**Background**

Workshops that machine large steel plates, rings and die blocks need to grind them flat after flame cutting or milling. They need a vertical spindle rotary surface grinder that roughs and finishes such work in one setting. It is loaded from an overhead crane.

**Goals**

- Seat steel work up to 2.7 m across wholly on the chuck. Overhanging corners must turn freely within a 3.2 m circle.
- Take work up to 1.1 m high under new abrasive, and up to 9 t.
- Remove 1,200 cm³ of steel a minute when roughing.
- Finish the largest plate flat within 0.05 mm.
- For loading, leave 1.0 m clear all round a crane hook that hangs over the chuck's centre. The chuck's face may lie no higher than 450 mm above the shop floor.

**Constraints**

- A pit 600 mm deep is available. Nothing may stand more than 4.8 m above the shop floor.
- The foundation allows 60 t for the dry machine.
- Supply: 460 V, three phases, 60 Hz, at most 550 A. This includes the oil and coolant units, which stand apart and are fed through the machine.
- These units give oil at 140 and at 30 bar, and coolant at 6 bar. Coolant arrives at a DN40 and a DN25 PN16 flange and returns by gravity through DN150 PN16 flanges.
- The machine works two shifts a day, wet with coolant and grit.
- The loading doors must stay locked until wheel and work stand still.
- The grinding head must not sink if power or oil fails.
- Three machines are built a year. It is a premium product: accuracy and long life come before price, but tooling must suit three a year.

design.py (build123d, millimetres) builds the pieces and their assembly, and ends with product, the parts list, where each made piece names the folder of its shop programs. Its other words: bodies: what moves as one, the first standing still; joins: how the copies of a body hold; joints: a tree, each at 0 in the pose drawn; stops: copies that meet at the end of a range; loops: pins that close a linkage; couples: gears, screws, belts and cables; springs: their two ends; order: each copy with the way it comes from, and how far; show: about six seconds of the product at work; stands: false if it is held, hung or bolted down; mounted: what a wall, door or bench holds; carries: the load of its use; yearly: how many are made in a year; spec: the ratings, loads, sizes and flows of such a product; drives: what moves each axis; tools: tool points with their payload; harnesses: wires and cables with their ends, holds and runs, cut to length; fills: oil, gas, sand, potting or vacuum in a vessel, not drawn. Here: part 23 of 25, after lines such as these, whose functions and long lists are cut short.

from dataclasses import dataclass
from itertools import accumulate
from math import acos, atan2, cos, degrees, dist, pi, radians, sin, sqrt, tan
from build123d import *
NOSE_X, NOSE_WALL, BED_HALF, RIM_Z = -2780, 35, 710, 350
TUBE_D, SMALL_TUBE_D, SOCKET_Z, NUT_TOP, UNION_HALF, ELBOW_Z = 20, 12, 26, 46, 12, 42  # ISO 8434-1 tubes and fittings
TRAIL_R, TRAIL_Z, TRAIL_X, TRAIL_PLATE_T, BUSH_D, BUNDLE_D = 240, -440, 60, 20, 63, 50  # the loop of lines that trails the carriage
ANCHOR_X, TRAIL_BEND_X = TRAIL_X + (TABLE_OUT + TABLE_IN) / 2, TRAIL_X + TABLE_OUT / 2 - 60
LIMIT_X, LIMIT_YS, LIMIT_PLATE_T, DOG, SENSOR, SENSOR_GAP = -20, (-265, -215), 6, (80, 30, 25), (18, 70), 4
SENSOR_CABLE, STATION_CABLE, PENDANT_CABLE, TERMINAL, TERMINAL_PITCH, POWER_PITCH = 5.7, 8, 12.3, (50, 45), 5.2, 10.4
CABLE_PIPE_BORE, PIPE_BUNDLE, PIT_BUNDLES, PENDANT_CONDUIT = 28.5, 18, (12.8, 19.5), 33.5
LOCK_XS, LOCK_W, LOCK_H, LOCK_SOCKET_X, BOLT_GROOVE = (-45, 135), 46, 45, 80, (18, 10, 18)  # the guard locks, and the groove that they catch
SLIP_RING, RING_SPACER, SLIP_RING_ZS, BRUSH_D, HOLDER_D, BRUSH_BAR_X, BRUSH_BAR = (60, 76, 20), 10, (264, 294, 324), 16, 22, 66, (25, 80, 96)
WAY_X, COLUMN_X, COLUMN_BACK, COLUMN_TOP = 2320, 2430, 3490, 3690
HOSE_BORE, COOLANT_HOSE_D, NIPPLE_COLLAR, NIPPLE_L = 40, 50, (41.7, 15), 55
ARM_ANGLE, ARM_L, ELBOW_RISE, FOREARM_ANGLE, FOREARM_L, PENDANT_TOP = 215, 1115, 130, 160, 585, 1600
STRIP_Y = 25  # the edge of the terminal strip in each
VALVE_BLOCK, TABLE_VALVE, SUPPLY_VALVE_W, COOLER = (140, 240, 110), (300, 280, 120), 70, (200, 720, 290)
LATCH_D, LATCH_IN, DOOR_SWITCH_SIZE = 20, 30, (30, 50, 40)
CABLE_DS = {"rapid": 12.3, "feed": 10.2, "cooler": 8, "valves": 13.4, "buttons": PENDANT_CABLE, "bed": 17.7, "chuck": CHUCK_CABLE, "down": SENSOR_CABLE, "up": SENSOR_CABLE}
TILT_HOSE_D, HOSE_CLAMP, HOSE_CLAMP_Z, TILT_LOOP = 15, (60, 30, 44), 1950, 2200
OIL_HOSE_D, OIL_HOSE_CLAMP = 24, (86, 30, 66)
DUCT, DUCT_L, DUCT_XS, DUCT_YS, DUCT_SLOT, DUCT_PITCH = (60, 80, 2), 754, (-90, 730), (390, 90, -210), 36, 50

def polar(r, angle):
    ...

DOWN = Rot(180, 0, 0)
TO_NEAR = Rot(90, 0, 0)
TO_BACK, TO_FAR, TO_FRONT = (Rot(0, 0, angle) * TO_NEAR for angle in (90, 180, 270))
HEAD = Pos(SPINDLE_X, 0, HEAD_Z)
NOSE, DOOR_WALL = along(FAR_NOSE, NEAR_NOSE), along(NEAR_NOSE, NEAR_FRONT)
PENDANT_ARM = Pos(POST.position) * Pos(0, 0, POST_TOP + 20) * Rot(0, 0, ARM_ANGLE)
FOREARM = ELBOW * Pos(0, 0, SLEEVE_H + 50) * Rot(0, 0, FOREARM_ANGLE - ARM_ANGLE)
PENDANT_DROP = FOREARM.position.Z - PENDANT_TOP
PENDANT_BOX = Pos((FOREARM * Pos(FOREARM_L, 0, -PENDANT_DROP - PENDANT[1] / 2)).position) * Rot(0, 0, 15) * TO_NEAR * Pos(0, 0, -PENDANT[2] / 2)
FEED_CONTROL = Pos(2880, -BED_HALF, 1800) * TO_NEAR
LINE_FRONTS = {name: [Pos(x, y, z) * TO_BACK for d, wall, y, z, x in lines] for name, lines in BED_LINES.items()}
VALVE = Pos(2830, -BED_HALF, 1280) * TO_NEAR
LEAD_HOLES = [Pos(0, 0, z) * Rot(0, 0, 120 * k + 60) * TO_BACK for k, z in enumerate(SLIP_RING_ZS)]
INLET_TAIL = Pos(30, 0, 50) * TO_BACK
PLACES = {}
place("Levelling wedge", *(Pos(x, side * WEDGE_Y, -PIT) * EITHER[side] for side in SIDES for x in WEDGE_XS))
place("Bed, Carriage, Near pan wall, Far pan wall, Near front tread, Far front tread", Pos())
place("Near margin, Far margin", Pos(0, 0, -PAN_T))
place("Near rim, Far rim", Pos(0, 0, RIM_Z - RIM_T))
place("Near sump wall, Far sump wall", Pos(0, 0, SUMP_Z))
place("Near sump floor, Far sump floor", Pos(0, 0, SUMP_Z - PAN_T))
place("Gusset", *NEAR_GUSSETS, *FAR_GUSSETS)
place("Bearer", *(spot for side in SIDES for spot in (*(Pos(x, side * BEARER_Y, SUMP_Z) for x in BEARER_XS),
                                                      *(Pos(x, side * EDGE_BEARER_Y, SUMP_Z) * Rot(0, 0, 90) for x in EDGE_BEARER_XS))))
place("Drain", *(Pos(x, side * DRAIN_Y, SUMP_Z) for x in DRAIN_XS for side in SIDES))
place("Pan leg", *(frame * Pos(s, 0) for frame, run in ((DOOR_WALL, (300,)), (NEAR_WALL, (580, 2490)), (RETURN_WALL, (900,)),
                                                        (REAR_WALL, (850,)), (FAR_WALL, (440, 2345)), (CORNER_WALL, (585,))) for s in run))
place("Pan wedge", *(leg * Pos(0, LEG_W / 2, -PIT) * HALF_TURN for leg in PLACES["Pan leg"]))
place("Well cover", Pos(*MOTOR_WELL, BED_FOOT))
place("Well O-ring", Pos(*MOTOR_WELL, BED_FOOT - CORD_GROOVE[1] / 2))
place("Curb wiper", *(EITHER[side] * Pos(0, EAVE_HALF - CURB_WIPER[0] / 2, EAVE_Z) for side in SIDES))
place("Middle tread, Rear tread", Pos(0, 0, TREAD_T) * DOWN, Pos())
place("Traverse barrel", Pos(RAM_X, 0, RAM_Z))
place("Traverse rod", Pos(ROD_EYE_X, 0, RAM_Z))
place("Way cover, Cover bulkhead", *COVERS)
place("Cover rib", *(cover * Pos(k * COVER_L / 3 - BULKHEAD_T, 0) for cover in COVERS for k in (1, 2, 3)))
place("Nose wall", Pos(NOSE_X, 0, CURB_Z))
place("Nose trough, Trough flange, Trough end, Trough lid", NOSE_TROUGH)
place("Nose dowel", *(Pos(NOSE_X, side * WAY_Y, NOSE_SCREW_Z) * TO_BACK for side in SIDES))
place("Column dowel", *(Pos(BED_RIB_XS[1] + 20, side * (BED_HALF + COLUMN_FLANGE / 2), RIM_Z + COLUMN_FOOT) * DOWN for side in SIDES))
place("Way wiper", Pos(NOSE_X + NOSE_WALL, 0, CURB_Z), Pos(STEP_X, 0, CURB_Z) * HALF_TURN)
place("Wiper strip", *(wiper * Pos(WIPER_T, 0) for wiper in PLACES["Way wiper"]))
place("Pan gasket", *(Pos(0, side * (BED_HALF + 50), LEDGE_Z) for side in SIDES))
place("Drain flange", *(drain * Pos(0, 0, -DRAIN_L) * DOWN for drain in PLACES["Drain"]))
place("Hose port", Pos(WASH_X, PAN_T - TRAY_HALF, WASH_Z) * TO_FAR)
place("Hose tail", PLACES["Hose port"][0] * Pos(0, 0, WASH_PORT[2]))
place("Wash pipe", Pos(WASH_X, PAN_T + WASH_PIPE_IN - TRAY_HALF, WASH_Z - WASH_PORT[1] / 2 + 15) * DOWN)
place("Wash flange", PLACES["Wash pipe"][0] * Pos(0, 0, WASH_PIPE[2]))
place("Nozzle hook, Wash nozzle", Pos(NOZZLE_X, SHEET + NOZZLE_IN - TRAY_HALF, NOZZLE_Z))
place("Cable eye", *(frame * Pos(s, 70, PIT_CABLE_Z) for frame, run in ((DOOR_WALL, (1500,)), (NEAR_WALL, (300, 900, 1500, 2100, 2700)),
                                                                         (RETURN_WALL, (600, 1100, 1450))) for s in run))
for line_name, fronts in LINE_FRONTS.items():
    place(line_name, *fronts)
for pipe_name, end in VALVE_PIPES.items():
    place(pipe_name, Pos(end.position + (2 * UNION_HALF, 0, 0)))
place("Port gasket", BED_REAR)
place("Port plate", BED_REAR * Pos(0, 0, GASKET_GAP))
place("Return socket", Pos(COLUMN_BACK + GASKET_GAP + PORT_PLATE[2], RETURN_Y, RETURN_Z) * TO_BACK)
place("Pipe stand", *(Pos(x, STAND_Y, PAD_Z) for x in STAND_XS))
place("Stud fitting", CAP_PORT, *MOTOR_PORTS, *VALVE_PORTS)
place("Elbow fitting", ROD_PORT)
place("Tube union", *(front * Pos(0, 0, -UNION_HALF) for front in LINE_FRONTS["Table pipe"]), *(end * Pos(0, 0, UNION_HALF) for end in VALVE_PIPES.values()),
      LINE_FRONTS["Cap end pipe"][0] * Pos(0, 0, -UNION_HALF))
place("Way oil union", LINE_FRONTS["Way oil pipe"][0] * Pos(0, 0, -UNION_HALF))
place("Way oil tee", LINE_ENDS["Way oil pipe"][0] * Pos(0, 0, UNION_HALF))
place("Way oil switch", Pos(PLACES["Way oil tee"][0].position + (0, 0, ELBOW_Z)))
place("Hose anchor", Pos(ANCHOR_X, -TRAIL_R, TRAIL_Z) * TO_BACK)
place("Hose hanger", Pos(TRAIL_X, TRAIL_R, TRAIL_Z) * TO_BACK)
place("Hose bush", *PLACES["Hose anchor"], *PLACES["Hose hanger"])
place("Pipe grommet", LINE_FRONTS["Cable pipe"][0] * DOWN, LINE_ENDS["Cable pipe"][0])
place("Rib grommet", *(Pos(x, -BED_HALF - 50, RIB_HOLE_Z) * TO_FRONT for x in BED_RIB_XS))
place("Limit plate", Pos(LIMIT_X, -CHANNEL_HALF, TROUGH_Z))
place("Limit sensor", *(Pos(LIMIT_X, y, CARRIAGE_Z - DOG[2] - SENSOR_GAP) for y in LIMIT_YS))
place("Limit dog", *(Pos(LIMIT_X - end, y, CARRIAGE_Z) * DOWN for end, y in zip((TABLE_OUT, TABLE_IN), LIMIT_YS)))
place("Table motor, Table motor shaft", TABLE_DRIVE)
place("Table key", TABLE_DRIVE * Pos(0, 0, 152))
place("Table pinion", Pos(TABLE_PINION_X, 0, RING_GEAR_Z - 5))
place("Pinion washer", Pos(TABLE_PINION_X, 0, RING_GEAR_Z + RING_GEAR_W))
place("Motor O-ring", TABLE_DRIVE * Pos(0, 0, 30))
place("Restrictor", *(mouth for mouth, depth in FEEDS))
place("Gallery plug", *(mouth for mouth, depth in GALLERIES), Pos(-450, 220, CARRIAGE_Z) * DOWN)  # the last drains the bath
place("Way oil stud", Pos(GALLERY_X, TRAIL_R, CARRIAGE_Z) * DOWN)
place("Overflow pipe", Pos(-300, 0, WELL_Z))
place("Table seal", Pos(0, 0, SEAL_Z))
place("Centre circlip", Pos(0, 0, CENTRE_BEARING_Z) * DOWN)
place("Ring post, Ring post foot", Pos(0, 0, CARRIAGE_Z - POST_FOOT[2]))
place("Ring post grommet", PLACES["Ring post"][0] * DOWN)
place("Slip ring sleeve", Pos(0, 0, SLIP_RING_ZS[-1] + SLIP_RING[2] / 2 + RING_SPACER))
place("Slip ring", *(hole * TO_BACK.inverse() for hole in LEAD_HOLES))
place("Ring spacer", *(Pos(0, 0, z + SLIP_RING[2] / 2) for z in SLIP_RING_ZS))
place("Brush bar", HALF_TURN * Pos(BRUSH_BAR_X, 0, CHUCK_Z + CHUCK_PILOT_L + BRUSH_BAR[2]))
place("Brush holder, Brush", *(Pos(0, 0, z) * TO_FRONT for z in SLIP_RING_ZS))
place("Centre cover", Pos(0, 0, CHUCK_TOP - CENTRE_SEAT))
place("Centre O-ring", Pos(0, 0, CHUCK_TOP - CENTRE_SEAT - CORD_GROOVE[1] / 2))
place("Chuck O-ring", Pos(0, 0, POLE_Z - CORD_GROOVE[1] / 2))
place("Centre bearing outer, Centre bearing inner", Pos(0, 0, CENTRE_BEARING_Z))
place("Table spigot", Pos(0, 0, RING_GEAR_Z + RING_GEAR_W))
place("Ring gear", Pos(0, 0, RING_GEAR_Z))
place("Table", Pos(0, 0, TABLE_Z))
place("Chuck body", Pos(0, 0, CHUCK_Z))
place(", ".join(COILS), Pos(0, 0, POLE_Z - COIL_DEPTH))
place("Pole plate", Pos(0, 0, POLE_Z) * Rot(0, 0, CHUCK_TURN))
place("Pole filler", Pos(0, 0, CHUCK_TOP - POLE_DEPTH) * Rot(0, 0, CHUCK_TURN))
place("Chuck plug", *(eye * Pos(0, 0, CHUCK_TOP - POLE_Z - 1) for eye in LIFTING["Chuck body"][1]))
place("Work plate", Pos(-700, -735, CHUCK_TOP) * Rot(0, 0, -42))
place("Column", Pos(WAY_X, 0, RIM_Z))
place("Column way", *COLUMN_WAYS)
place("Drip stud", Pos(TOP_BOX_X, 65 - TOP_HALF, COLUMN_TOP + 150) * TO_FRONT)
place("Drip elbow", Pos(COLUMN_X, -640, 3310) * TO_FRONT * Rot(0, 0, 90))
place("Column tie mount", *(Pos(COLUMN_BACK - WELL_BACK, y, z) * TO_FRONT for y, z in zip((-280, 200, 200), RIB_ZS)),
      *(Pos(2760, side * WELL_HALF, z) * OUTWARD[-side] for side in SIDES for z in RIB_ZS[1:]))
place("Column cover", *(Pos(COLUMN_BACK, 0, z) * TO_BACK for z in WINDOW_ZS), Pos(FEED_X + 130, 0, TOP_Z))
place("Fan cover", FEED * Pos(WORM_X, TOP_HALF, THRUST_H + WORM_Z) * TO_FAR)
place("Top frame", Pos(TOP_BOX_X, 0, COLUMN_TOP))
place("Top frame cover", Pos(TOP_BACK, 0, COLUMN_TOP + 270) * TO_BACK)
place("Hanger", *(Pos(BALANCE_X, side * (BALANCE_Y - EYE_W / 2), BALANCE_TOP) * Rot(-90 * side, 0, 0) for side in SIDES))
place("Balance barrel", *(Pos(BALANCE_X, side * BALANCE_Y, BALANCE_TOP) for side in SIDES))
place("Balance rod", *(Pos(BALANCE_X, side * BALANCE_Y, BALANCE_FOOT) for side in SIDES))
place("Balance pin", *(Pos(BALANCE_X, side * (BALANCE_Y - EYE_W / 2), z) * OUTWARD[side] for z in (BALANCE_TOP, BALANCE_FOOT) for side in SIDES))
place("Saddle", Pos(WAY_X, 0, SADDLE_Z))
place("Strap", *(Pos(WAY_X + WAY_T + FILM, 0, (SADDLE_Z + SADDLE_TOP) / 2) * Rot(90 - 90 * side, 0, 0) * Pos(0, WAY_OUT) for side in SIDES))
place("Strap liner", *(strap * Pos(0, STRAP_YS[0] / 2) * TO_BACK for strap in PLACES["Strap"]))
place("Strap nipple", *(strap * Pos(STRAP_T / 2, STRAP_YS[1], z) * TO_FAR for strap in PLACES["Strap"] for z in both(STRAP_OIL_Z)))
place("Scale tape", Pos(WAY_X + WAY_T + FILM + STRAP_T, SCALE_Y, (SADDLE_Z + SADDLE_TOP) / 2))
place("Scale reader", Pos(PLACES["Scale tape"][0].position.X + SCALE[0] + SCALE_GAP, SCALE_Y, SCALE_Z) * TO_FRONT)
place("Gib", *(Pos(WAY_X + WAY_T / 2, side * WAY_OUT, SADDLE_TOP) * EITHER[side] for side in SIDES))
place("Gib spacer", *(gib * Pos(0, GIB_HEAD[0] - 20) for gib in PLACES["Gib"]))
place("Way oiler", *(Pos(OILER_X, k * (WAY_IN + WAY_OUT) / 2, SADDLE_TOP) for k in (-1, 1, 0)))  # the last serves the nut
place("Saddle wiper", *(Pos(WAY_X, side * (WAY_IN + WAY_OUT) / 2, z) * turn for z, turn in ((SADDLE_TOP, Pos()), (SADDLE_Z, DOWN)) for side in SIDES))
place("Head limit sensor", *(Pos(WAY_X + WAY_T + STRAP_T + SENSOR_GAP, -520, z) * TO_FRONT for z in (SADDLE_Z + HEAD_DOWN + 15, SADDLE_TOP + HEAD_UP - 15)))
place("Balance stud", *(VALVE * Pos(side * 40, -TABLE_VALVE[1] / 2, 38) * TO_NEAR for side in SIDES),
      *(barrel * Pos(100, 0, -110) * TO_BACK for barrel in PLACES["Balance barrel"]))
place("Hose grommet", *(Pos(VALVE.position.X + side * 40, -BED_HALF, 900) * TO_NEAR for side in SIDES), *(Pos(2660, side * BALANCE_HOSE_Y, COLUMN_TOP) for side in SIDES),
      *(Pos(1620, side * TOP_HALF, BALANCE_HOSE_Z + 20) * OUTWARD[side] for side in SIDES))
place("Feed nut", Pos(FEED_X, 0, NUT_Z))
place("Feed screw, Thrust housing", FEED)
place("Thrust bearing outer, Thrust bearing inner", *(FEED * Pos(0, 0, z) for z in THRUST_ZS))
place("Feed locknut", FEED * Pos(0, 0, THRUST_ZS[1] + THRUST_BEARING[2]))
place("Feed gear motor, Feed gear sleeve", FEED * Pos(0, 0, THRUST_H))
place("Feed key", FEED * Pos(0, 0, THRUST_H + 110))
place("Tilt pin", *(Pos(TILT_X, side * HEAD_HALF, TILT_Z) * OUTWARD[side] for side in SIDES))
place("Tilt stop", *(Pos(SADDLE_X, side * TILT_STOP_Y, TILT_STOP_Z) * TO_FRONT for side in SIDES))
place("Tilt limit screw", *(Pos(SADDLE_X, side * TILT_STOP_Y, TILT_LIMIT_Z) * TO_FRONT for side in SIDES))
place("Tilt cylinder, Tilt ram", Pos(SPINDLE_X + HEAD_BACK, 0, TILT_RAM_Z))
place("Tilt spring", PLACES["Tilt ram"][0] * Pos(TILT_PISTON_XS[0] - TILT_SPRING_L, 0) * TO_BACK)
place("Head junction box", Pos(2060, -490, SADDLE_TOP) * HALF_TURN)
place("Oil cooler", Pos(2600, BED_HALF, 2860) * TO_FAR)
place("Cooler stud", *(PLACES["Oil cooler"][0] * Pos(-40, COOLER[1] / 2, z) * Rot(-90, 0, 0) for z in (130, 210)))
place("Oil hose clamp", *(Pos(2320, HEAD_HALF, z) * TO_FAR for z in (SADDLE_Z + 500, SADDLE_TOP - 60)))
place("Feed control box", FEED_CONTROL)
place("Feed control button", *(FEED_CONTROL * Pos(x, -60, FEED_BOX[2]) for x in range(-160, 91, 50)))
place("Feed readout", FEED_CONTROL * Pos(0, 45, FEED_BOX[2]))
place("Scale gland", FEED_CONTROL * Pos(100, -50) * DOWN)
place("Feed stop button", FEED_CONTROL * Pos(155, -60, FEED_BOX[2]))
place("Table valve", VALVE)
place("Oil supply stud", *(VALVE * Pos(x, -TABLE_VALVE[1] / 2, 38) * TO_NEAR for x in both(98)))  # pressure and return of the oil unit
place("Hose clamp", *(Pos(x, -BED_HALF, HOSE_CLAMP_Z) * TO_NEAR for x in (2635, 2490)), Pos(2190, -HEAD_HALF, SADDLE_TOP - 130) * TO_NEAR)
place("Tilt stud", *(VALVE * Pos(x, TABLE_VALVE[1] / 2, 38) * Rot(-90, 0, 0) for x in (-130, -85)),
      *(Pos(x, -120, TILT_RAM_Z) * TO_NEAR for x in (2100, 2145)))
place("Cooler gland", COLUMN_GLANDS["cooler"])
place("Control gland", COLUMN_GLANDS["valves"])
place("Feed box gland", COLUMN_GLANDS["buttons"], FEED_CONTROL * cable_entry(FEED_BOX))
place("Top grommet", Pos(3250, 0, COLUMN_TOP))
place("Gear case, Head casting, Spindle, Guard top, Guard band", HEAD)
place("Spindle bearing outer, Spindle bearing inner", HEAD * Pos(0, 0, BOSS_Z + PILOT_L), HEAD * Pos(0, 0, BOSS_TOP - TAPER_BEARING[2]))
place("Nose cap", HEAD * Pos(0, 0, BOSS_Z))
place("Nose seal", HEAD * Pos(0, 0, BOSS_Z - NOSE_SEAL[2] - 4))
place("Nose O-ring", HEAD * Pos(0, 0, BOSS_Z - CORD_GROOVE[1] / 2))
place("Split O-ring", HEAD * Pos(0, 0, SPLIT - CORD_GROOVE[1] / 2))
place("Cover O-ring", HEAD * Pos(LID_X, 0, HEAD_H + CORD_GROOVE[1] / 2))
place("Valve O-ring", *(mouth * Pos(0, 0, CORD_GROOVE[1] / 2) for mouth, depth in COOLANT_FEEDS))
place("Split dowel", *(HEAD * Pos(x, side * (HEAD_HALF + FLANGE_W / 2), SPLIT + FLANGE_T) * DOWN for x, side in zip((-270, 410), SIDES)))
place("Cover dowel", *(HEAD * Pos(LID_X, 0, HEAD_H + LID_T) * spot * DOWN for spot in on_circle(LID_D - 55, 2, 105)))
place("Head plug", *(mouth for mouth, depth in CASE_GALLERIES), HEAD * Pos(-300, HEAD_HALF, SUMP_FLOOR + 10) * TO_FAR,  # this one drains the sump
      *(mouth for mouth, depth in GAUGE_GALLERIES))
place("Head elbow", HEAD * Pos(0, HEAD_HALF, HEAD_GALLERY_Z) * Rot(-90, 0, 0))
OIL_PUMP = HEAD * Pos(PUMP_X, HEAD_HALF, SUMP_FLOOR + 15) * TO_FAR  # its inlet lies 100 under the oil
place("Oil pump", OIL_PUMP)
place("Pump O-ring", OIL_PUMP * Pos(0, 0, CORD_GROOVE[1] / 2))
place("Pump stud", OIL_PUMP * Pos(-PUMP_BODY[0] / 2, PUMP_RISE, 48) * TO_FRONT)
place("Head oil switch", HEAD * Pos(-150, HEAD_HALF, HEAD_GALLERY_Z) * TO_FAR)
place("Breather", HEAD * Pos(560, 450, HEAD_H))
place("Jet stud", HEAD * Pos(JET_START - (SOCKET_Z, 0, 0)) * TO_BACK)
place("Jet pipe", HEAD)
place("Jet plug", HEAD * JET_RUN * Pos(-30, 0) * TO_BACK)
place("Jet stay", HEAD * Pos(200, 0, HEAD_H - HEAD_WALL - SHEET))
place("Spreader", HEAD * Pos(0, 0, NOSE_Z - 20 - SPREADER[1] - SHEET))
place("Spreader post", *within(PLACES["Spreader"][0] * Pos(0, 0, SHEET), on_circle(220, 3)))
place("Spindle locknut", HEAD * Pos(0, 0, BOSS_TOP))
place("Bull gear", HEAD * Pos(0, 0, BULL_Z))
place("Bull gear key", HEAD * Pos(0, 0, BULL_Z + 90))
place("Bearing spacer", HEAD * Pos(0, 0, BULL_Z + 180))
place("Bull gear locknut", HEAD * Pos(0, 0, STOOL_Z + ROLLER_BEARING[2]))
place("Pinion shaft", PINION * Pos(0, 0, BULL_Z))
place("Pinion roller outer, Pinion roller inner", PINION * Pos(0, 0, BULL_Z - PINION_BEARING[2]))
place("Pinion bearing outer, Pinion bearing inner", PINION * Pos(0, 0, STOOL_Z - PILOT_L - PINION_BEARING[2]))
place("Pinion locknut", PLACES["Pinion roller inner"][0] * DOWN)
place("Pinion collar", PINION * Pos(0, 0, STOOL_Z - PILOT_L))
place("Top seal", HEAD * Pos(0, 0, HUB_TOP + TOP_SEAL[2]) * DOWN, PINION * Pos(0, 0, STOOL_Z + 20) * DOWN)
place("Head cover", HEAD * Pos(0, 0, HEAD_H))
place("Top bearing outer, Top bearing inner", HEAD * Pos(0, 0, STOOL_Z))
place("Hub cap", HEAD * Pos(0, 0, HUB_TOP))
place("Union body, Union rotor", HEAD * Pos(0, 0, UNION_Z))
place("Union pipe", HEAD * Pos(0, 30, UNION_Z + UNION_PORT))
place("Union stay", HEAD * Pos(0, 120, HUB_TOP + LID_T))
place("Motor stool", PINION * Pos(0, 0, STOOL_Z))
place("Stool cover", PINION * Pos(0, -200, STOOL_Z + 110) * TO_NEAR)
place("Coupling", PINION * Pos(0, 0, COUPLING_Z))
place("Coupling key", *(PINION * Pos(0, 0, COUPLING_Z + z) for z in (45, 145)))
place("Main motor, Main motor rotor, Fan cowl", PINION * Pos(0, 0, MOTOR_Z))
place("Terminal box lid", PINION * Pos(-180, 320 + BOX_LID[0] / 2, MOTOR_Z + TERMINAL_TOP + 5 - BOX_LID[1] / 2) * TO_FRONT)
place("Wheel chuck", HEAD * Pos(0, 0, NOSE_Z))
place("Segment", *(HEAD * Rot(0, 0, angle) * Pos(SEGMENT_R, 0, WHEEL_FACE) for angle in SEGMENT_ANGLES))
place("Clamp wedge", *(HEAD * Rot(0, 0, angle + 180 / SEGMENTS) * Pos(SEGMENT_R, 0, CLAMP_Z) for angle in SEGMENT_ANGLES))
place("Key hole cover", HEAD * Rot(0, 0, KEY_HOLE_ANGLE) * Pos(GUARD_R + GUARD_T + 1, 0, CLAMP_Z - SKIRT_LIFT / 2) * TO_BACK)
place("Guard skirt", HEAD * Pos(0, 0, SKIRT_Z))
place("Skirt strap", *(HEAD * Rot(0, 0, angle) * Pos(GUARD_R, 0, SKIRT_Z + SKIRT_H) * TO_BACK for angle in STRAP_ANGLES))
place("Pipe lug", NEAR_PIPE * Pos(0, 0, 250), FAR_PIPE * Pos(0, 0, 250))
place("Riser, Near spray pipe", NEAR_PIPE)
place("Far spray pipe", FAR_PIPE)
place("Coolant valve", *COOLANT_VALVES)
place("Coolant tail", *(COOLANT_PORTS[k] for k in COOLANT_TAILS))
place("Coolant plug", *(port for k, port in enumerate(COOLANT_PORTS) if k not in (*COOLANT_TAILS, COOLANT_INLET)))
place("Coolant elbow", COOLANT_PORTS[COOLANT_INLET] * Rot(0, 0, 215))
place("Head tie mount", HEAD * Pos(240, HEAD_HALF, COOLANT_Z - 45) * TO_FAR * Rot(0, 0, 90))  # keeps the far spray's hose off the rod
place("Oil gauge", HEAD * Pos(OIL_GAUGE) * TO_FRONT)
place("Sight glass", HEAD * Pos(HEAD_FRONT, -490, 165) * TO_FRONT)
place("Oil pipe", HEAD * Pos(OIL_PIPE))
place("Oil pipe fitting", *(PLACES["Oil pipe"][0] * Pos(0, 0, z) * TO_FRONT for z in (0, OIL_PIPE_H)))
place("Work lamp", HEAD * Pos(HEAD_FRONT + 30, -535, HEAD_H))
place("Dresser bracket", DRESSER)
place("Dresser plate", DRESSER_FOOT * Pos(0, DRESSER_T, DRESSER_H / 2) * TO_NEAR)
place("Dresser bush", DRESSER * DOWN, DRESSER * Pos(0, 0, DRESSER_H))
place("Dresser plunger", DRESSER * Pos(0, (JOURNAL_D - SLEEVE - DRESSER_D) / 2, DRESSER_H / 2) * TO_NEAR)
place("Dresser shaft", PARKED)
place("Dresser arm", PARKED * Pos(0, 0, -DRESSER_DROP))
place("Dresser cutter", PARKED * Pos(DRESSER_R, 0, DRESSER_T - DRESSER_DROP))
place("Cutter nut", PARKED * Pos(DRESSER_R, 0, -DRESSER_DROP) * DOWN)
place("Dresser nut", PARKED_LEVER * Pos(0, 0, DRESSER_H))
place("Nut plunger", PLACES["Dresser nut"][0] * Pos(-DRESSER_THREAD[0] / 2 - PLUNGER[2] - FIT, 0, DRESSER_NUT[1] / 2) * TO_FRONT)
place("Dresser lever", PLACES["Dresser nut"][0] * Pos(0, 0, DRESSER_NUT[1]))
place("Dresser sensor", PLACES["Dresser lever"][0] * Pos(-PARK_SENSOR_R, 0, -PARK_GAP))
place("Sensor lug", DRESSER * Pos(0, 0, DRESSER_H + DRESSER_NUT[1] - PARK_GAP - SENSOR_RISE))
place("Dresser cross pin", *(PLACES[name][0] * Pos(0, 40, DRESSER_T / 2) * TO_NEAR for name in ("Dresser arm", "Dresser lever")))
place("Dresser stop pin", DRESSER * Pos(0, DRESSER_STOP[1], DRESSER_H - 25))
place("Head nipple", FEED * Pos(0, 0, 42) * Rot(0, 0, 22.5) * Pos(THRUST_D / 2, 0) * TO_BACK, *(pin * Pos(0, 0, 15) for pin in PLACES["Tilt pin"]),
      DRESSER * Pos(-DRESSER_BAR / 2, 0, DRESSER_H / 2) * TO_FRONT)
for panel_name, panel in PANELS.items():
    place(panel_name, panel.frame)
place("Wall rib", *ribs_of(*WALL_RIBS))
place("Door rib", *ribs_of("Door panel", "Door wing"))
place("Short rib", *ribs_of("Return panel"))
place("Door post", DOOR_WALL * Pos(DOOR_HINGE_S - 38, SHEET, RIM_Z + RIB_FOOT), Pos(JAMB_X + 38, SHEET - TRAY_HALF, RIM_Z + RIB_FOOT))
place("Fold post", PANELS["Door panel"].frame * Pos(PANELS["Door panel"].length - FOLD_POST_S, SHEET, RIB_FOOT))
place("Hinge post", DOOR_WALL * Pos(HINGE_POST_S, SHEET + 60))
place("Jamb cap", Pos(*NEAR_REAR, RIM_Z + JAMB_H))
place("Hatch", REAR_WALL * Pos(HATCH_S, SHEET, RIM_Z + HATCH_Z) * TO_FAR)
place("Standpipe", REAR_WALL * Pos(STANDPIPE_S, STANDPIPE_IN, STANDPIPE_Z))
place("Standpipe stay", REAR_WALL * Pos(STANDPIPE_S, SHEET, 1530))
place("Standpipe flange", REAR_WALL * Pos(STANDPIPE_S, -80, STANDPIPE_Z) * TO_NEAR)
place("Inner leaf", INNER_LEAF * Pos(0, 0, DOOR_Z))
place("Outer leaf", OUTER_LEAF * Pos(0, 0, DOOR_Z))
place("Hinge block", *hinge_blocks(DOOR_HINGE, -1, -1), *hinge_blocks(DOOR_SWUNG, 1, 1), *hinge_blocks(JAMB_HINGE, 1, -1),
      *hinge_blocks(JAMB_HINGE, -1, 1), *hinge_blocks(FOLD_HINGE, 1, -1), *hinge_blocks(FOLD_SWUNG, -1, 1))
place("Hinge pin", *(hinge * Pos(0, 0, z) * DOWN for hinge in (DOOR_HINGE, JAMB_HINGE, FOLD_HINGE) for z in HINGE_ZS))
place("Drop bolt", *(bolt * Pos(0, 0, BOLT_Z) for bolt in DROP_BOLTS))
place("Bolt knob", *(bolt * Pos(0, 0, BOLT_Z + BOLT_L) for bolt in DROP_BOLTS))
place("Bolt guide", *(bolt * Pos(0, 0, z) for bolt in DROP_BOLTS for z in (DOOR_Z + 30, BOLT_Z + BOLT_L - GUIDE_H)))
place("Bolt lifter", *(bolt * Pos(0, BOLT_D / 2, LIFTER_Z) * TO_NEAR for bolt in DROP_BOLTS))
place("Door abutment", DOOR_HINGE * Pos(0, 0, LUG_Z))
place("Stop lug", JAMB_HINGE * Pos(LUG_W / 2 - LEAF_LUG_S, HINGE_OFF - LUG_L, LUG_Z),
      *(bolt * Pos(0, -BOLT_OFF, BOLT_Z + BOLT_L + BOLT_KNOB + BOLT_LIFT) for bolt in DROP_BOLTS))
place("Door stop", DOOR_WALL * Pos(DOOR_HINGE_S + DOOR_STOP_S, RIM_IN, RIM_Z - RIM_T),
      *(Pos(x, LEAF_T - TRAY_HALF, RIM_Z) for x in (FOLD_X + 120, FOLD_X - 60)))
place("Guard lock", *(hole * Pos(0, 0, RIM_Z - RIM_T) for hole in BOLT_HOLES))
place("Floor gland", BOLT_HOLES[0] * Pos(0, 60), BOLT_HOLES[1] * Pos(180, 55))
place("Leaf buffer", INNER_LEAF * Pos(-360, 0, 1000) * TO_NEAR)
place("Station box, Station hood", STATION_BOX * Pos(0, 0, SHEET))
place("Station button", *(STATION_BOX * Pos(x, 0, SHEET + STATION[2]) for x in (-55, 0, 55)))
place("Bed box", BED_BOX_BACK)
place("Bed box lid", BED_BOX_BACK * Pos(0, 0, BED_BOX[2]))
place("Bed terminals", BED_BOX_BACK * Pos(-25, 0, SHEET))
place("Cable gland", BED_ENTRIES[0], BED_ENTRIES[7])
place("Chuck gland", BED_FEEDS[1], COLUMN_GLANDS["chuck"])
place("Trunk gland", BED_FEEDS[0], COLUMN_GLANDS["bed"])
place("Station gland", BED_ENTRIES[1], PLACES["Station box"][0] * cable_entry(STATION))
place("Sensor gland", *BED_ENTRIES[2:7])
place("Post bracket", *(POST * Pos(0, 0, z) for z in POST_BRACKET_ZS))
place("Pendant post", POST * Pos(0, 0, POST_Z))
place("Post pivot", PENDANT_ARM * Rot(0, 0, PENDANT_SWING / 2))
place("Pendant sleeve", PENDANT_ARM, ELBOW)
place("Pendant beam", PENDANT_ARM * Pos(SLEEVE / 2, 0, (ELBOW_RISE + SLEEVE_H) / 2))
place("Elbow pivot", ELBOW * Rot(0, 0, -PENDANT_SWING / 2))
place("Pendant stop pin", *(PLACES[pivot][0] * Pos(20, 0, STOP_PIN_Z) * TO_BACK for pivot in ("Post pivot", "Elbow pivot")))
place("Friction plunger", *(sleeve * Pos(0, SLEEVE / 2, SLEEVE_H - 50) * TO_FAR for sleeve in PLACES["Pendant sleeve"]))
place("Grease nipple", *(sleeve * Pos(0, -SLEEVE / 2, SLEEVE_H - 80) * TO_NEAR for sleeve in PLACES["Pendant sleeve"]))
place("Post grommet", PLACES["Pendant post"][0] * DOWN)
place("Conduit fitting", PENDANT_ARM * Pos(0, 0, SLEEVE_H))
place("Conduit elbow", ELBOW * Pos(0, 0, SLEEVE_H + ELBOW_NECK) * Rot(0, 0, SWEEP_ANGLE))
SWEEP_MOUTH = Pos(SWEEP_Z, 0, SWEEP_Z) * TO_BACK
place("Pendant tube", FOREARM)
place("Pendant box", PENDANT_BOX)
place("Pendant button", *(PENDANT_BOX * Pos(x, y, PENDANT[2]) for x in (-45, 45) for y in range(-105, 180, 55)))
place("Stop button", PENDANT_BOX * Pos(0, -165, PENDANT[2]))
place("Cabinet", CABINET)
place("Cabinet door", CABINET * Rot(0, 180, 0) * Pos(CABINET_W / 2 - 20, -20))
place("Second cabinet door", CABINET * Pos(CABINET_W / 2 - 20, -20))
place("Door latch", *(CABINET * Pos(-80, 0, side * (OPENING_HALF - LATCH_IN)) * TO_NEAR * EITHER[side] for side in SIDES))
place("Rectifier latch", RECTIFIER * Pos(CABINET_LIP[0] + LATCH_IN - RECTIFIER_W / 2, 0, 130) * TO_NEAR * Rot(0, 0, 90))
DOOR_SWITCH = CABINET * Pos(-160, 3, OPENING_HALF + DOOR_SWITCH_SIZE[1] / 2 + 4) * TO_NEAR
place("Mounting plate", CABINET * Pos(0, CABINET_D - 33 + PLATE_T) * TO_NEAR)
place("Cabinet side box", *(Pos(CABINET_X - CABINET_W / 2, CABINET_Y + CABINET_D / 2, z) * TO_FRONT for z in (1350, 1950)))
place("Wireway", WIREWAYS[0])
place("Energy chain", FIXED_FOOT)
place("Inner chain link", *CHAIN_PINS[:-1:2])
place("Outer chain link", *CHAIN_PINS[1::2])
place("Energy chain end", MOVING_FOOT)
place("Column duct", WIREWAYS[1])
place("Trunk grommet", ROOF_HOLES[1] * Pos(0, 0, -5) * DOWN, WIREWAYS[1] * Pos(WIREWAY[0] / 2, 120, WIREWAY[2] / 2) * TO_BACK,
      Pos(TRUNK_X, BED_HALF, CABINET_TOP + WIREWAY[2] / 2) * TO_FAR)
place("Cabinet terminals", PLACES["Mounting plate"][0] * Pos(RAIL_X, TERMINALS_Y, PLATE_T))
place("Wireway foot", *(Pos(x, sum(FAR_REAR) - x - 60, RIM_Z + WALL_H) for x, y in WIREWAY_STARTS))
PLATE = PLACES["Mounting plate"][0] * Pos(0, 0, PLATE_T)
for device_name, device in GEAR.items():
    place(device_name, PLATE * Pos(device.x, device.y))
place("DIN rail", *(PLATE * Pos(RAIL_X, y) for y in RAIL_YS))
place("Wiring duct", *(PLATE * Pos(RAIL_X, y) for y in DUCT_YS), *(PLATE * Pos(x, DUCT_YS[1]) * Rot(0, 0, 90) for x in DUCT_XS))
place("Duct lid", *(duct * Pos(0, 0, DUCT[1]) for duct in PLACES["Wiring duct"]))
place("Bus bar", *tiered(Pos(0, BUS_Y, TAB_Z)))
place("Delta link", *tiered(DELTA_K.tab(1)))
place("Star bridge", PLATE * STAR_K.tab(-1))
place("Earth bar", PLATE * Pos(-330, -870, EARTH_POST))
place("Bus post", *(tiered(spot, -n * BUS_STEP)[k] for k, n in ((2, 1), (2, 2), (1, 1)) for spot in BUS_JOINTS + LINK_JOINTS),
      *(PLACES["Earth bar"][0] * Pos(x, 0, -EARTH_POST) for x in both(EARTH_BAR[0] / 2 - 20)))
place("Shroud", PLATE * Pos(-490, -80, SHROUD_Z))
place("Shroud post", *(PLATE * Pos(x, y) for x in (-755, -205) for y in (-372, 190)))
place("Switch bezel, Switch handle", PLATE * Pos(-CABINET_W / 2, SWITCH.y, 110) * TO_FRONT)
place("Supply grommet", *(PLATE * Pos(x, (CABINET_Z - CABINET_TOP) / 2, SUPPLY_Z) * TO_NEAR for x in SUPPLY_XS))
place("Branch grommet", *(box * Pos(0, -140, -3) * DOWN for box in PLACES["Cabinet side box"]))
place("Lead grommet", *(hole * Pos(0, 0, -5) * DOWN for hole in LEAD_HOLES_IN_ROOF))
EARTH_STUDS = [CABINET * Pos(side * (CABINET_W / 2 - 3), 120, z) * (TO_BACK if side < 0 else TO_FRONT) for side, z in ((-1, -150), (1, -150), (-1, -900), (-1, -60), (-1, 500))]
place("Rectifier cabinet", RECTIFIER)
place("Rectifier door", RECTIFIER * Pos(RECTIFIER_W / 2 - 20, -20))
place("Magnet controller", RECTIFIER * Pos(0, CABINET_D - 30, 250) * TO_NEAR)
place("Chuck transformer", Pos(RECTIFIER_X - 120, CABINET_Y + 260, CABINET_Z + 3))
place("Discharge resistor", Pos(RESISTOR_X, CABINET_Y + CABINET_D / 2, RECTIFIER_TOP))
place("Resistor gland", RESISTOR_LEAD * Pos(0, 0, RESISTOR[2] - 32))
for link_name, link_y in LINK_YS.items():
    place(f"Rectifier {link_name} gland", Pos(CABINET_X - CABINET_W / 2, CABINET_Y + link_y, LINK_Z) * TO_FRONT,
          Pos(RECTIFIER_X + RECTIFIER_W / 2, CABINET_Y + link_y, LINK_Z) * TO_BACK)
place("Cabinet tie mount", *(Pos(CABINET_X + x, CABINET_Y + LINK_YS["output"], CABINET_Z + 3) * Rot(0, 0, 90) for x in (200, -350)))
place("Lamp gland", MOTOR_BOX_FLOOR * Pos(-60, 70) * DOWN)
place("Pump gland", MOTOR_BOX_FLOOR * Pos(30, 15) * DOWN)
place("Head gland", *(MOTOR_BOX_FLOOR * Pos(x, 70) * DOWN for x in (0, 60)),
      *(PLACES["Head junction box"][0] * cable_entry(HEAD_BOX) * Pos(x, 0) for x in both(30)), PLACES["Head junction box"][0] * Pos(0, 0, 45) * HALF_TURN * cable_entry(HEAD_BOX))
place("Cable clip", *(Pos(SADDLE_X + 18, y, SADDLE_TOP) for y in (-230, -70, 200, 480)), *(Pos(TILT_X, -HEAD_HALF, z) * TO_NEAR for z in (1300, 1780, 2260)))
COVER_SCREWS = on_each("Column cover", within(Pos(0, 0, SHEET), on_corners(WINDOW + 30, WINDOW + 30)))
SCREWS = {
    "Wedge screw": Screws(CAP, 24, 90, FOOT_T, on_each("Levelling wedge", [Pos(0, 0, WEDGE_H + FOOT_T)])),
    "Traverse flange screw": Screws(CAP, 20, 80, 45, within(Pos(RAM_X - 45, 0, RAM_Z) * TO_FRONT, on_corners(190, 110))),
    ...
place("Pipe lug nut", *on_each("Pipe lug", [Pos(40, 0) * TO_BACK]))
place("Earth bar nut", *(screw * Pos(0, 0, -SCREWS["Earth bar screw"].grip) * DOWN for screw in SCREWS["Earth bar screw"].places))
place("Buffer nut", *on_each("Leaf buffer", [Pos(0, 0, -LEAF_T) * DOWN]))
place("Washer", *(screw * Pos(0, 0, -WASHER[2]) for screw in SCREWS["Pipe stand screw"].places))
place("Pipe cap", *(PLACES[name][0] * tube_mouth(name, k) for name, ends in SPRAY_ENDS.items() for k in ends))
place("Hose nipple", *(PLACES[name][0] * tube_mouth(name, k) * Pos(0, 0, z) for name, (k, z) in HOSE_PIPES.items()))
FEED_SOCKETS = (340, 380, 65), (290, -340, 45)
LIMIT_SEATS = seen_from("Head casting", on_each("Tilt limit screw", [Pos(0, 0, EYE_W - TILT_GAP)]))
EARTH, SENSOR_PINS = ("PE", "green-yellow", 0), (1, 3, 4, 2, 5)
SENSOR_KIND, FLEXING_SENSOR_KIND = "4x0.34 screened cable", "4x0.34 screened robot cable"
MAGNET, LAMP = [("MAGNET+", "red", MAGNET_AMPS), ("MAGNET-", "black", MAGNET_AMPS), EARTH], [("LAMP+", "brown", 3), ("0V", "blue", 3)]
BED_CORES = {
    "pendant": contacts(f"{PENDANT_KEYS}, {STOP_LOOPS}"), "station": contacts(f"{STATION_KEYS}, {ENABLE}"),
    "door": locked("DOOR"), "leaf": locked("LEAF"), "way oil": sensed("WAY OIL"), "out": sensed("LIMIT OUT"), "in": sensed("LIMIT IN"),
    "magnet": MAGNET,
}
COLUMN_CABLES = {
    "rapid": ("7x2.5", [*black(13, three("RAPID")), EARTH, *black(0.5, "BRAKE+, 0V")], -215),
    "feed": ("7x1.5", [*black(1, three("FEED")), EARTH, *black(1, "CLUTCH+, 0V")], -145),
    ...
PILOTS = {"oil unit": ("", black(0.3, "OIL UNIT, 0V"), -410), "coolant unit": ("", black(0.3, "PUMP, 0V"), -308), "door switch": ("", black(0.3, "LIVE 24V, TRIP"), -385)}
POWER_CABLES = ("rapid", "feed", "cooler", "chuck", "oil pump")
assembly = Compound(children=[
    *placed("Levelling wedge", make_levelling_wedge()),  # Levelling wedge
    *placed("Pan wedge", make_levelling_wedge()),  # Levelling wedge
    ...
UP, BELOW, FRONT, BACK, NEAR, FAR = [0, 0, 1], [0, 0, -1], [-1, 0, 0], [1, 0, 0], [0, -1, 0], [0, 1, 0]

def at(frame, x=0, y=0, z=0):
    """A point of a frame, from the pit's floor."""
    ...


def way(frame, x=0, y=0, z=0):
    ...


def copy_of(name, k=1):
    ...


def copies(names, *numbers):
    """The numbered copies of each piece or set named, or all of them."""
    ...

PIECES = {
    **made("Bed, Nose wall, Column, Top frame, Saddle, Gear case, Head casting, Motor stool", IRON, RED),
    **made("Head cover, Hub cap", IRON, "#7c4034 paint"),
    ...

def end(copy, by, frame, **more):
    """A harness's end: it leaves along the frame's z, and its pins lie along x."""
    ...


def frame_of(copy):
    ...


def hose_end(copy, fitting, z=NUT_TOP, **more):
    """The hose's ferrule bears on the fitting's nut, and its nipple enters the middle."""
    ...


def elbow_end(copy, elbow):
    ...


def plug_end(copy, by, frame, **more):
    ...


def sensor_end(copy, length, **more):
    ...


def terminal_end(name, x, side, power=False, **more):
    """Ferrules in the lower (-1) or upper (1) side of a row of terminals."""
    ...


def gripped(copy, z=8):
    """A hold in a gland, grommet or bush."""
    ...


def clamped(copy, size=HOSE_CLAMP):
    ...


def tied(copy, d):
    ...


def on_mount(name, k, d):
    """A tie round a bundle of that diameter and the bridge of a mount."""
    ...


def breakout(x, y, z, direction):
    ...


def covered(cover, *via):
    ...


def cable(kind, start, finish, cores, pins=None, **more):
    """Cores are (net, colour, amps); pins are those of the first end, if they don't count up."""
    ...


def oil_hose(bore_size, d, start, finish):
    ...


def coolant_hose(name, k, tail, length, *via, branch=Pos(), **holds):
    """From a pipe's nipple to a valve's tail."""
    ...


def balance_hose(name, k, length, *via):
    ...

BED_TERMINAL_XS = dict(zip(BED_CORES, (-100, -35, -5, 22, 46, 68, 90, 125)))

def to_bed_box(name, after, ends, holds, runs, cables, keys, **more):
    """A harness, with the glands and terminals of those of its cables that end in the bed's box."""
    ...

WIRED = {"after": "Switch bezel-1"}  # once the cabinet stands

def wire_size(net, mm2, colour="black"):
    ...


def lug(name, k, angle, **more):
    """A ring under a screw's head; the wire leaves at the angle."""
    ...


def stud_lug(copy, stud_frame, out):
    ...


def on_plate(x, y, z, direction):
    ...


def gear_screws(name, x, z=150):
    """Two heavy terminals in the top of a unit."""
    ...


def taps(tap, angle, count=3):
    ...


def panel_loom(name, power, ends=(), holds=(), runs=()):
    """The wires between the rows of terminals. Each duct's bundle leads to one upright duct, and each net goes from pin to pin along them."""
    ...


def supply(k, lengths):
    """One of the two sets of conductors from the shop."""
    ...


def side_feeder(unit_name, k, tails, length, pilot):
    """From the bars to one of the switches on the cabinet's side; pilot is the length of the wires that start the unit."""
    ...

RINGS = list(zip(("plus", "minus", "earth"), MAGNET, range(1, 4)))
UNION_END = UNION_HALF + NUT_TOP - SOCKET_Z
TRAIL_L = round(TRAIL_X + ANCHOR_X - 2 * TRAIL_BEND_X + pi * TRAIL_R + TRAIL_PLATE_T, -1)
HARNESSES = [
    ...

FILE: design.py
    to_bed_box(
        "Carriage lines", copy_of("Rod end screw"),
        {"forward": hose_end("Table pipe-1", "Tube union-1", -UNION_END), "reverse": hose_end("Table pipe-2", "Tube union-2", -UNION_END),
         "oil": hose_end("Way oil pipe-1", "Way oil union-1", -UNION_END), "gallery": hose_end("Carriage-1", "Way oil stud-1", after=copy_of("Pinion screw")),
         **{f"motor {port}": hose_end("Table motor-1", f"Stud fitting-{k}", after=copy_of("Pinion screw")) for k, port in enumerate("AB", 2)},
         "out": sensor_end("Limit sensor-1", SENSOR[1]), "in": sensor_end("Limit sensor-2", SENSOR[1]),
         "magnet": {"by": "strip", "body": "carriage", **breakout(0, 0, SLIP_RING_ZS[0] - 60, UP)},
         **{pole: end(f"Slip ring-{k}", "solder", LEAD_HOLES[k - 1] * Pos(0, 0, SLIP_RING[1] / 2) * DOWN, after=copy_of("Pinion screw")) for pole, core, k in RINGS}},
        {"anchor": gripped("Hose bush-1", 10), "hanger": gripped("Hose bush-2", 10), "post": gripped("Ring post grommet-1", -7),
         "front": gripped("Pipe grommet-1", -7), "rear": gripped("Pipe grommet-2", -7)},
        [["forward", 465, "anchor"], ["reverse", 465, at(LINE_FRONTS["Table pipe"][1], z=-200), "anchor"], ["oil", 470, "anchor"],
         covered("spiral", "anchor", TRAIL_L, *(at(Pos(TRAIL_BEND_X, 0, TRAIL_Z), *polar(TRAIL_R, angle)) for angle in range(270, 89, -45)), "hanger"),
         ["hanger", 540, "motor A"], ["hanger", 530, "motor B"], ["hanger", 400, "gallery"], ["hanger", 560, at(Pos(190, 100, -380)), "post", 385, "magnet"],
         ["magnet", 80, "plus"], ["magnet", 115, "minus"], ["magnet", 145, "earth"],
         ["anchor", 620, "front"], ["out", 405, "front"], ["in", 410, "front"], ["front", 3240, "rear"],
         ["rear", 360, "magnet gland"], ["rear", 375, "out gland"], ["rear", 345, "in gland"]],
        [oil_hose(16, 24, "forward", "motor A"), oil_hose(16, 24, "reverse", "motor B"), oil_hose(10, 17, "oil", "gallery"),
         cable("3x6 screened robot cable", "magnet", "magnet terminals", MAGNET),
         *(cable(SENSOR_KIND, key, f"{key} terminals", BED_CORES[key], SENSOR_PINS) for key in ("out", "in"))],
        ("magnet", "out", "in"),
        wires=[[net, f"magnet.{k}", f"{pole}.1", f"6 mm2 flex {colour}", amps] for pole, (net, colour, amps), k in RINGS]),
    to_bed_box(
        "Way oil switch", "@bed box", {"switch": end("Way oil switch-1", "M12 4", frame_of("Way oil switch-1") * Pos(0, 0, 80))}, {},
        [["switch", 425, "way oil gland"]], [cable(SENSOR_KIND, "switch", "way oil terminals", BED_CORES["way oil"], SENSOR_PINS)], ["way oil"]),
    to_bed_box(
        "Pit cables", "Station gland-2",
        {**{key: plug_end(lock, "M12 5", frame_of(lock) * Pos(LOCK_SOCKET_X, 0, -LOCK_H - 12) * DOWN) for key, lock in zip(("door", "leaf"), copies("Guard lock"))},
         "station": end("Station box-1", "screw", PLACES["Station box"][0] * Pos(0, STRIP_Y, 20) * TO_NEAR, pitch=TERMINAL_PITCH),
         "pendant": end("Pendant box-1", "screw", PENDANT_BOX * Pos(0, STRIP_Y + 15, 20) * Rot(-90, 0, 0), pitch=TERMINAL_PITCH)},
        {"door floor": gripped(copy_of("Floor gland", 1)), "leaf floor": gripped(copy_of("Floor gland", 2)), "station entry": gripped("Station gland-2"),
         "post foot": gripped("Post grommet-1", -7), "post top": gripped("Conduit fitting-1", 20),
         "elbow": {"by": "Conduit elbow-1", "at": at(PLACES["Conduit elbow"][0] * SWEEP_MOUTH, z=12), "along": way(PLACES["Conduit elbow"][0], x=1)},
         **{f"eye {k}": tied(copy, PIT_BUNDLES[k > 6]) for k, copy in enumerate(copies("Cable eye"), 1)},
         **{f"rib {k}": gripped(copy, -7) for k, copy in enumerate(copies("Rib grommet"), 1)}},
        [["door", 255, "door floor", 330, "eye 1", 370, "eye 2"], ["station", 82, "station entry", 420, at(DOOR_WALL, 1330, -25, -60), "eye 1"],
         ["eye 2", 620, "eye 3", 620, "eye 4", 620, "eye 5", 620, "eye 6", 775, "eye 7"],
         covered("ties", "eye 7", 515, "eye 8", 365, "eye 9", 660, "rib 1", 245, "rib 2", 395, "rib 3"),
         ["leaf", 265, "leaf floor", 600, "eye 5"],
         ["pendant", 2100, at(FOREARM, FOREARM_L, 0, -PENDANT_DROP), at(FOREARM, FOREARM_L, 0, -100), at(FOREARM, FOREARM_L - 100), at(FOREARM, 50),
          at(FOREARM, z=50), at(PLACES["Conduit elbow"][0], z=10), "elbow"],
         covered("red conduit 25", "elbow", 1530, at(PENDANT_ARM, 600, -100, 650), at(PENDANT_ARM, 200, -140, 600), "post top"),
         ["post top", 2480, "post foot", 505, "eye 7"],
         ["rib 3", 305, "pendant gland"], ["rib 3", 330, "station gland"], ["rib 3", 360, "door gland"], ["rib 3", 395, "leaf gland"]],
        [cable("18x0.75 robot cable", "pendant", "pendant terminals", BED_CORES["pendant"]), cable("7x0.75 cable", "station", "station terminals", BED_CORES["station"], d=STATION_CABLE),
         *(cable("5x0.34 cable", key, f"{key} terminals", BED_CORES[key], SENSOR_PINS, d=SENSOR_CABLE) for key in ("door", "leaf"))],
        ("pendant", "station", "door", "leaf")),
    {"name": "Tilt hoses", "after": copy_of("Hose clamp screw"),
     "ends": {"A": hose_end("Table valve-1", copy_of("Tilt stud", 1)), "B": hose_end("Table valve-1", copy_of("Tilt stud", 2)),
              "rod end": hose_end("Tilt cylinder-1", copy_of("Tilt stud", 3)), "cap end": hose_end("Tilt cylinder-1", copy_of("Tilt stud", 4))},
     "holds": dict(zip(("rising", "falling", "saddle"), map(clamped, copies("Hose clamp")))),
     "runs": [["A", 505, "rising"], ["B", 560, "rising"], ["rising", 300, at(Pos(2560, -BED_HALF - 25, HOSE_CLAMP_Z + 110)), "falling"],
              covered("spiral", "falling", TILT_LOOP, at(Pos(2490, -735, 1250)), at(Pos(2340, -690, 1090)), at(Pos(2190, -640, 1250)), "saddle"),
              ["saddle", 655, "rod end"], ["saddle", 645, "cap end"]],
     "cables": [oil_hose(6, TILT_HOSE_D, "A", "rod end"), oil_hose(6, TILT_HOSE_D, "B", "cap end")]},
    balance_hose("near", 1, 1290, at(Pos(2790, -450, 1300))), balance_hose("far", 2, 2030, at(Pos(2870, -100, 950)), at(Pos(2750, 450, 1500))),
    {"name": "Head oil hoses", "after": copy_of("Cooler stud", 1),
     "ends": {"gallery": elbow_end("Gear case-1", copy_of("Head elbow", 1)), "pump": hose_end("Oil pump-1", copy_of("Pump stud")),
              "cooler out": hose_end("Oil cooler-1", copy_of("Cooler stud", 1)), "cooler in": hose_end("Oil cooler-1", copy_of("Cooler stud", 2))},
     "holds": dict(zip(("lower", "upper"), (clamped(copy, OIL_HOSE_CLAMP) for copy in copies("Oil hose clamp")))),
     "runs": [["gallery", 1370, at(OIL_PUMP, 0, 125, 50), "lower"], ["pump", 820, "lower"], ["lower", 985, "upper"],
              *(["upper", length, at(Pos(2320, 680, 3200)), at(Pos(2460, y, 3480)), port] for length, y, port in ((1690, 800, "cooler out"), (1730, 850, "cooler in")))],
     "cables": [oil_hose(16, OIL_HOSE_D, "cooler out", "gallery"), oil_hose(16, OIL_HOSE_D, "pump", "cooler in")]},
    coolant_hose("Coolant supply hose", 1, "Coolant elbow-1", 1815, at(HEAD, 285, 955, 1265), branch=INLET_TAIL),
    coolant_hose("Spindle hose", 2, "Coolant tail-2", 595),
    coolant_hose("Far spray hose", 3, "Coolant tail-3", 775, "tie", 451, tie=on_mount("Head tie mount", 1, COOLANT_HOSE_D))
    | {"after": copy_of("Head tie screw")},
    coolant_hose("Near spray hose", 4, "Coolant tail-1", 685),
    {"name": "Wash hose", "after": "Wash nozzle-1",  # it hangs to the treads, clear of the table's way
     "ends": {key: end(copy, "fitting", mouth * Pos(0, r), pins={"1": at(mouth)}) for key, copy, mouth, r in (
         ("port", "Hose tail-1", frame_of("Hose tail-1") * Pos(0, 0, 45), 11), ("nozzle", "Wash nozzle-1", frame_of("Wash nozzle-1") * Pos(0, 0, -70) * DOWN, 17))},
     "runs": [["port", 2440, *(at(Pos(x, y, 80)) for x, y in ((-150, -1610), (280, -1640), (850, -1740))), at(Pos(1170, -1830, 350)), "nozzle"]],
     "cables": [{"kind": "black rubber water hose", "d": 36, "from": "port", "to": "nozzle"}]},
    {"name": "Drip line", "after": copy_of("Drip elbow"),
     "ends": {"box": hose_end("Top frame-1", copy_of("Drip stud")), "column": elbow_end("Column-1", copy_of("Drip elbow"))},
     "runs": [["box", 570, at(Pos(COLUMN_X - ELBOW_Z - 5, -590, COLUMN_TOP + 30)), "column"]], "cables": [oil_hose(10, 17, "box", "column")]},
    {"name": "Column cables", "after": "Trunk grommet-3",
     "ends": {**{f"{key} terminals": terminal_end("Cabinet terminals", x, 1, key in POWER_CABLES) for key, (kind, cores, x) in COLUMN_CABLES.items()},
              **{key: plug_end("Feed gear motor-1", "M23 6", frame_of("Feed gear motor-1") * Pos(x, y, 165) * TO_BACK, exit=BELOW)
                 for key, (x, y, half) in zip(("rapid", "feed"), FEED_SOCKETS)},
              "cooler": plug_end("Oil cooler-1", "M12 power 4", frame_of("Oil cooler-1") * Pos(-COOLER[0] / 2, -120, COOLER[2] / 2) * TO_FRONT),
              "valves": plug_end("Table valve-1", "M23 19", VALVE * Pos(100, TABLE_VALVE[1] / 2, 38) * Rot(-90, 0, 0)),
              "buttons": end("Feed control box-1", "screw", FEED_CONTROL * Pos(0, STRIP_Y, 20) * TO_NEAR, pitch=TERMINAL_PITCH),
              "down": sensor_end("Head limit sensor-1", SENSOR[1]), "up": sensor_end("Head limit sensor-2", SENSOR[1]),
              "bed": terminal_end("Bed terminals", -30, 1), "chuck": terminal_end("Bed terminals", BED_TERMINAL_XS["magnet"], 1, True),
              "earth terminal": terminal_end("Cabinet terminals", 380, 1, True, mm2=16), "frame": lug("Column earth screw", 1, 90)},

     "holds": {**dict(zip(("roof", "duct", "wall", "top"), (gripped(copy, -7) for copy in copies("Trunk grommet, Top grommet")))),
               "cooler wall": gripped(copy_of("Cooler gland")), "valves wall": gripped("Control gland-1"), "buttons wall": gripped(copy_of("Feed box gland", 1)),
               "buttons entry": gripped(copy_of("Feed box gland", 2)), "bed entry": gripped("Trunk gland-1"), "bed wall": gripped("Trunk gland-2"),
               "chuck entry": gripped("Chuck gland-1"), "chuck wall": gripped("Chuck gland-2"), "loft": breakout(3250, 0, COLUMN_TOP - 340, UP),
               **{f"rib {k}": on_mount("Column tie mount", k, d) for k, d in enumerate((28, 34, 20.5), 1)}},
     "runs": [*([f"{key} terminals", 655 + abs(x) // 4 + 30 * (x > 300), "roof"] for key, (kind, cores, x) in COLUMN_CABLES.items()),
              {"via": ["roof", 2390, "duct"], "in": "Column duct-1"},
              covered("ties", "duct", 735, "wall", 975, "rib 3", 590, "loft"), ["loft", 330, "top"], ["top", 570, "rapid"], ["top", 555, "feed"],
              ["wall", 460, "cooler wall", 235, "cooler"], covered("ties", "wall", 815, "rib 2", 1000, "rib 1"), ["rib 2", 1205, "valves wall", 205, "valves"],
              ["rib 2", 1310, at(Pos(3050, -330, 1620)), "buttons wall", 230, "buttons entry", 160, "buttons"],
              ["rib 1", 775, "bed wall", 540, "bed entry", 335, "bed"], ["rib 1", 780, "chuck wall", 560, "chuck entry", 175, "chuck"],
              ["rib 1", 1050, "down"], ["loft", 1010, at(Pos(2950, -400, 3530)), "up"], ["earth terminal", 815, "roof"], ["wall", 880, "frame"]],
     "wires": [["PE", "earth terminal.1", "frame.1", wire_size("PE", 16), 0]],
     "cables": [cable(f"{kind} cable", key, f"{key} terminals", cores, SENSOR_PINS if key in ("down", "up") else None, d=CABLE_DS[key])
                for key, (kind, cores, x) in COLUMN_CABLES.items()]},
    supply(1, (480, 335)), supply(2, (490, 265)), side_feeder("Oil unit", 1, (115, 140, 185), 370, 1175), side_feeder("Coolant unit", 2, (195, 195, 230), 1065, 990),
    panel_loom("Panel power", True, taps(2, 315) | {"PE": lug("Earth screw", 5, 0)}, {"feeder": on_plate(DUCT_XS[0], -290, 25, UP)},
               [["L1", 330, "feeder"], ["L2", 285, "feeder"], ["L3", 250, "feeder"], ["PE", 680, "feeder"], covered("ties", "feeder", 292, "trunk")]),
    panel_loom("Panel control", False),
    {"name": "Brake leads", "after": "Shroud post-1",
     "ends": {**taps(3, 270, 2), "in": gear_screws("Wheel brake", -55), "out": gear_screws("Wheel brake", 65), "motor side": gear_screws("Line contactor", -28)},
     "runs": [["L1", 220, "in"], ["L2", 210, "in"],
              covered("ties", "out", 1470, at(PLATE, -150, -400, 190), at(PLATE, -150, 200, 200), at(PLATE, -560, 290, 200), "motor side")],
     "wires": [*([f"L{n}", f"L{n}.1", f"in.{n}", wire_size("L", 35), 60] for n in (1, 2)),
               *([net, f"out.{n}", f"motor side.{n}", wire_size(net, 35), 60] for n, net in enumerate(("U1", "V1"), 1))]},
    {"name": "Standstill leads", "after": "Shroud post-1",  # each channel reads one winding from end to end, however the contactors stand
     "ends": {"monitor": gear_screws("Wheel brake", 75, 110), "windings": gear_screws("Star contactor", 28, 173)},
     "runs": [covered("ties", "monitor", 805, at(PLATE, -145, -400, 130), at(PLATE, -145, 90, 150), "windings")],
     "wires": [[net, f"monitor.{n}", f"windings.{n}", wire_size(net, 6), 0.1] for n, net in enumerate(("U2", "V2"), 1)]},
    {"name": "Door switch leads", **WIRED,
     "ends": {"switch": end("Cabinet-1", "screw", DOOR_SWITCH * Pos(0, 0, -DOOR_SWITCH_SIZE[2]) * DOWN, pitch=TERMINAL_PITCH),
              "terminals": terminal_end("Cabinet terminals", PILOTS["door switch"][2], 1)},
     "runs": [covered("sleeve", "switch", 660, "terminals")],
     "wires": [[net, f"switch.{n}", f"terminals.{n}", wire_size(net, 1, "blue"), amps] for n, (net, colour, amps) in enumerate(PILOTS["door switch"][1], 1)]},
    {"name": "Cabinet bond", **WIRED, "ends": {"bar": lug("Earth screw", 1, 270), "wall": stud_lug("Cabinet-1", EARTH_STUDS[2], BELOW)},
     "runs": [["bar", 685, at(PLATE, -700, -1000, 40), "wall"]], "wires": [["PE", "bar.1", "wall.1", wire_size("PE", 70), 0]]},
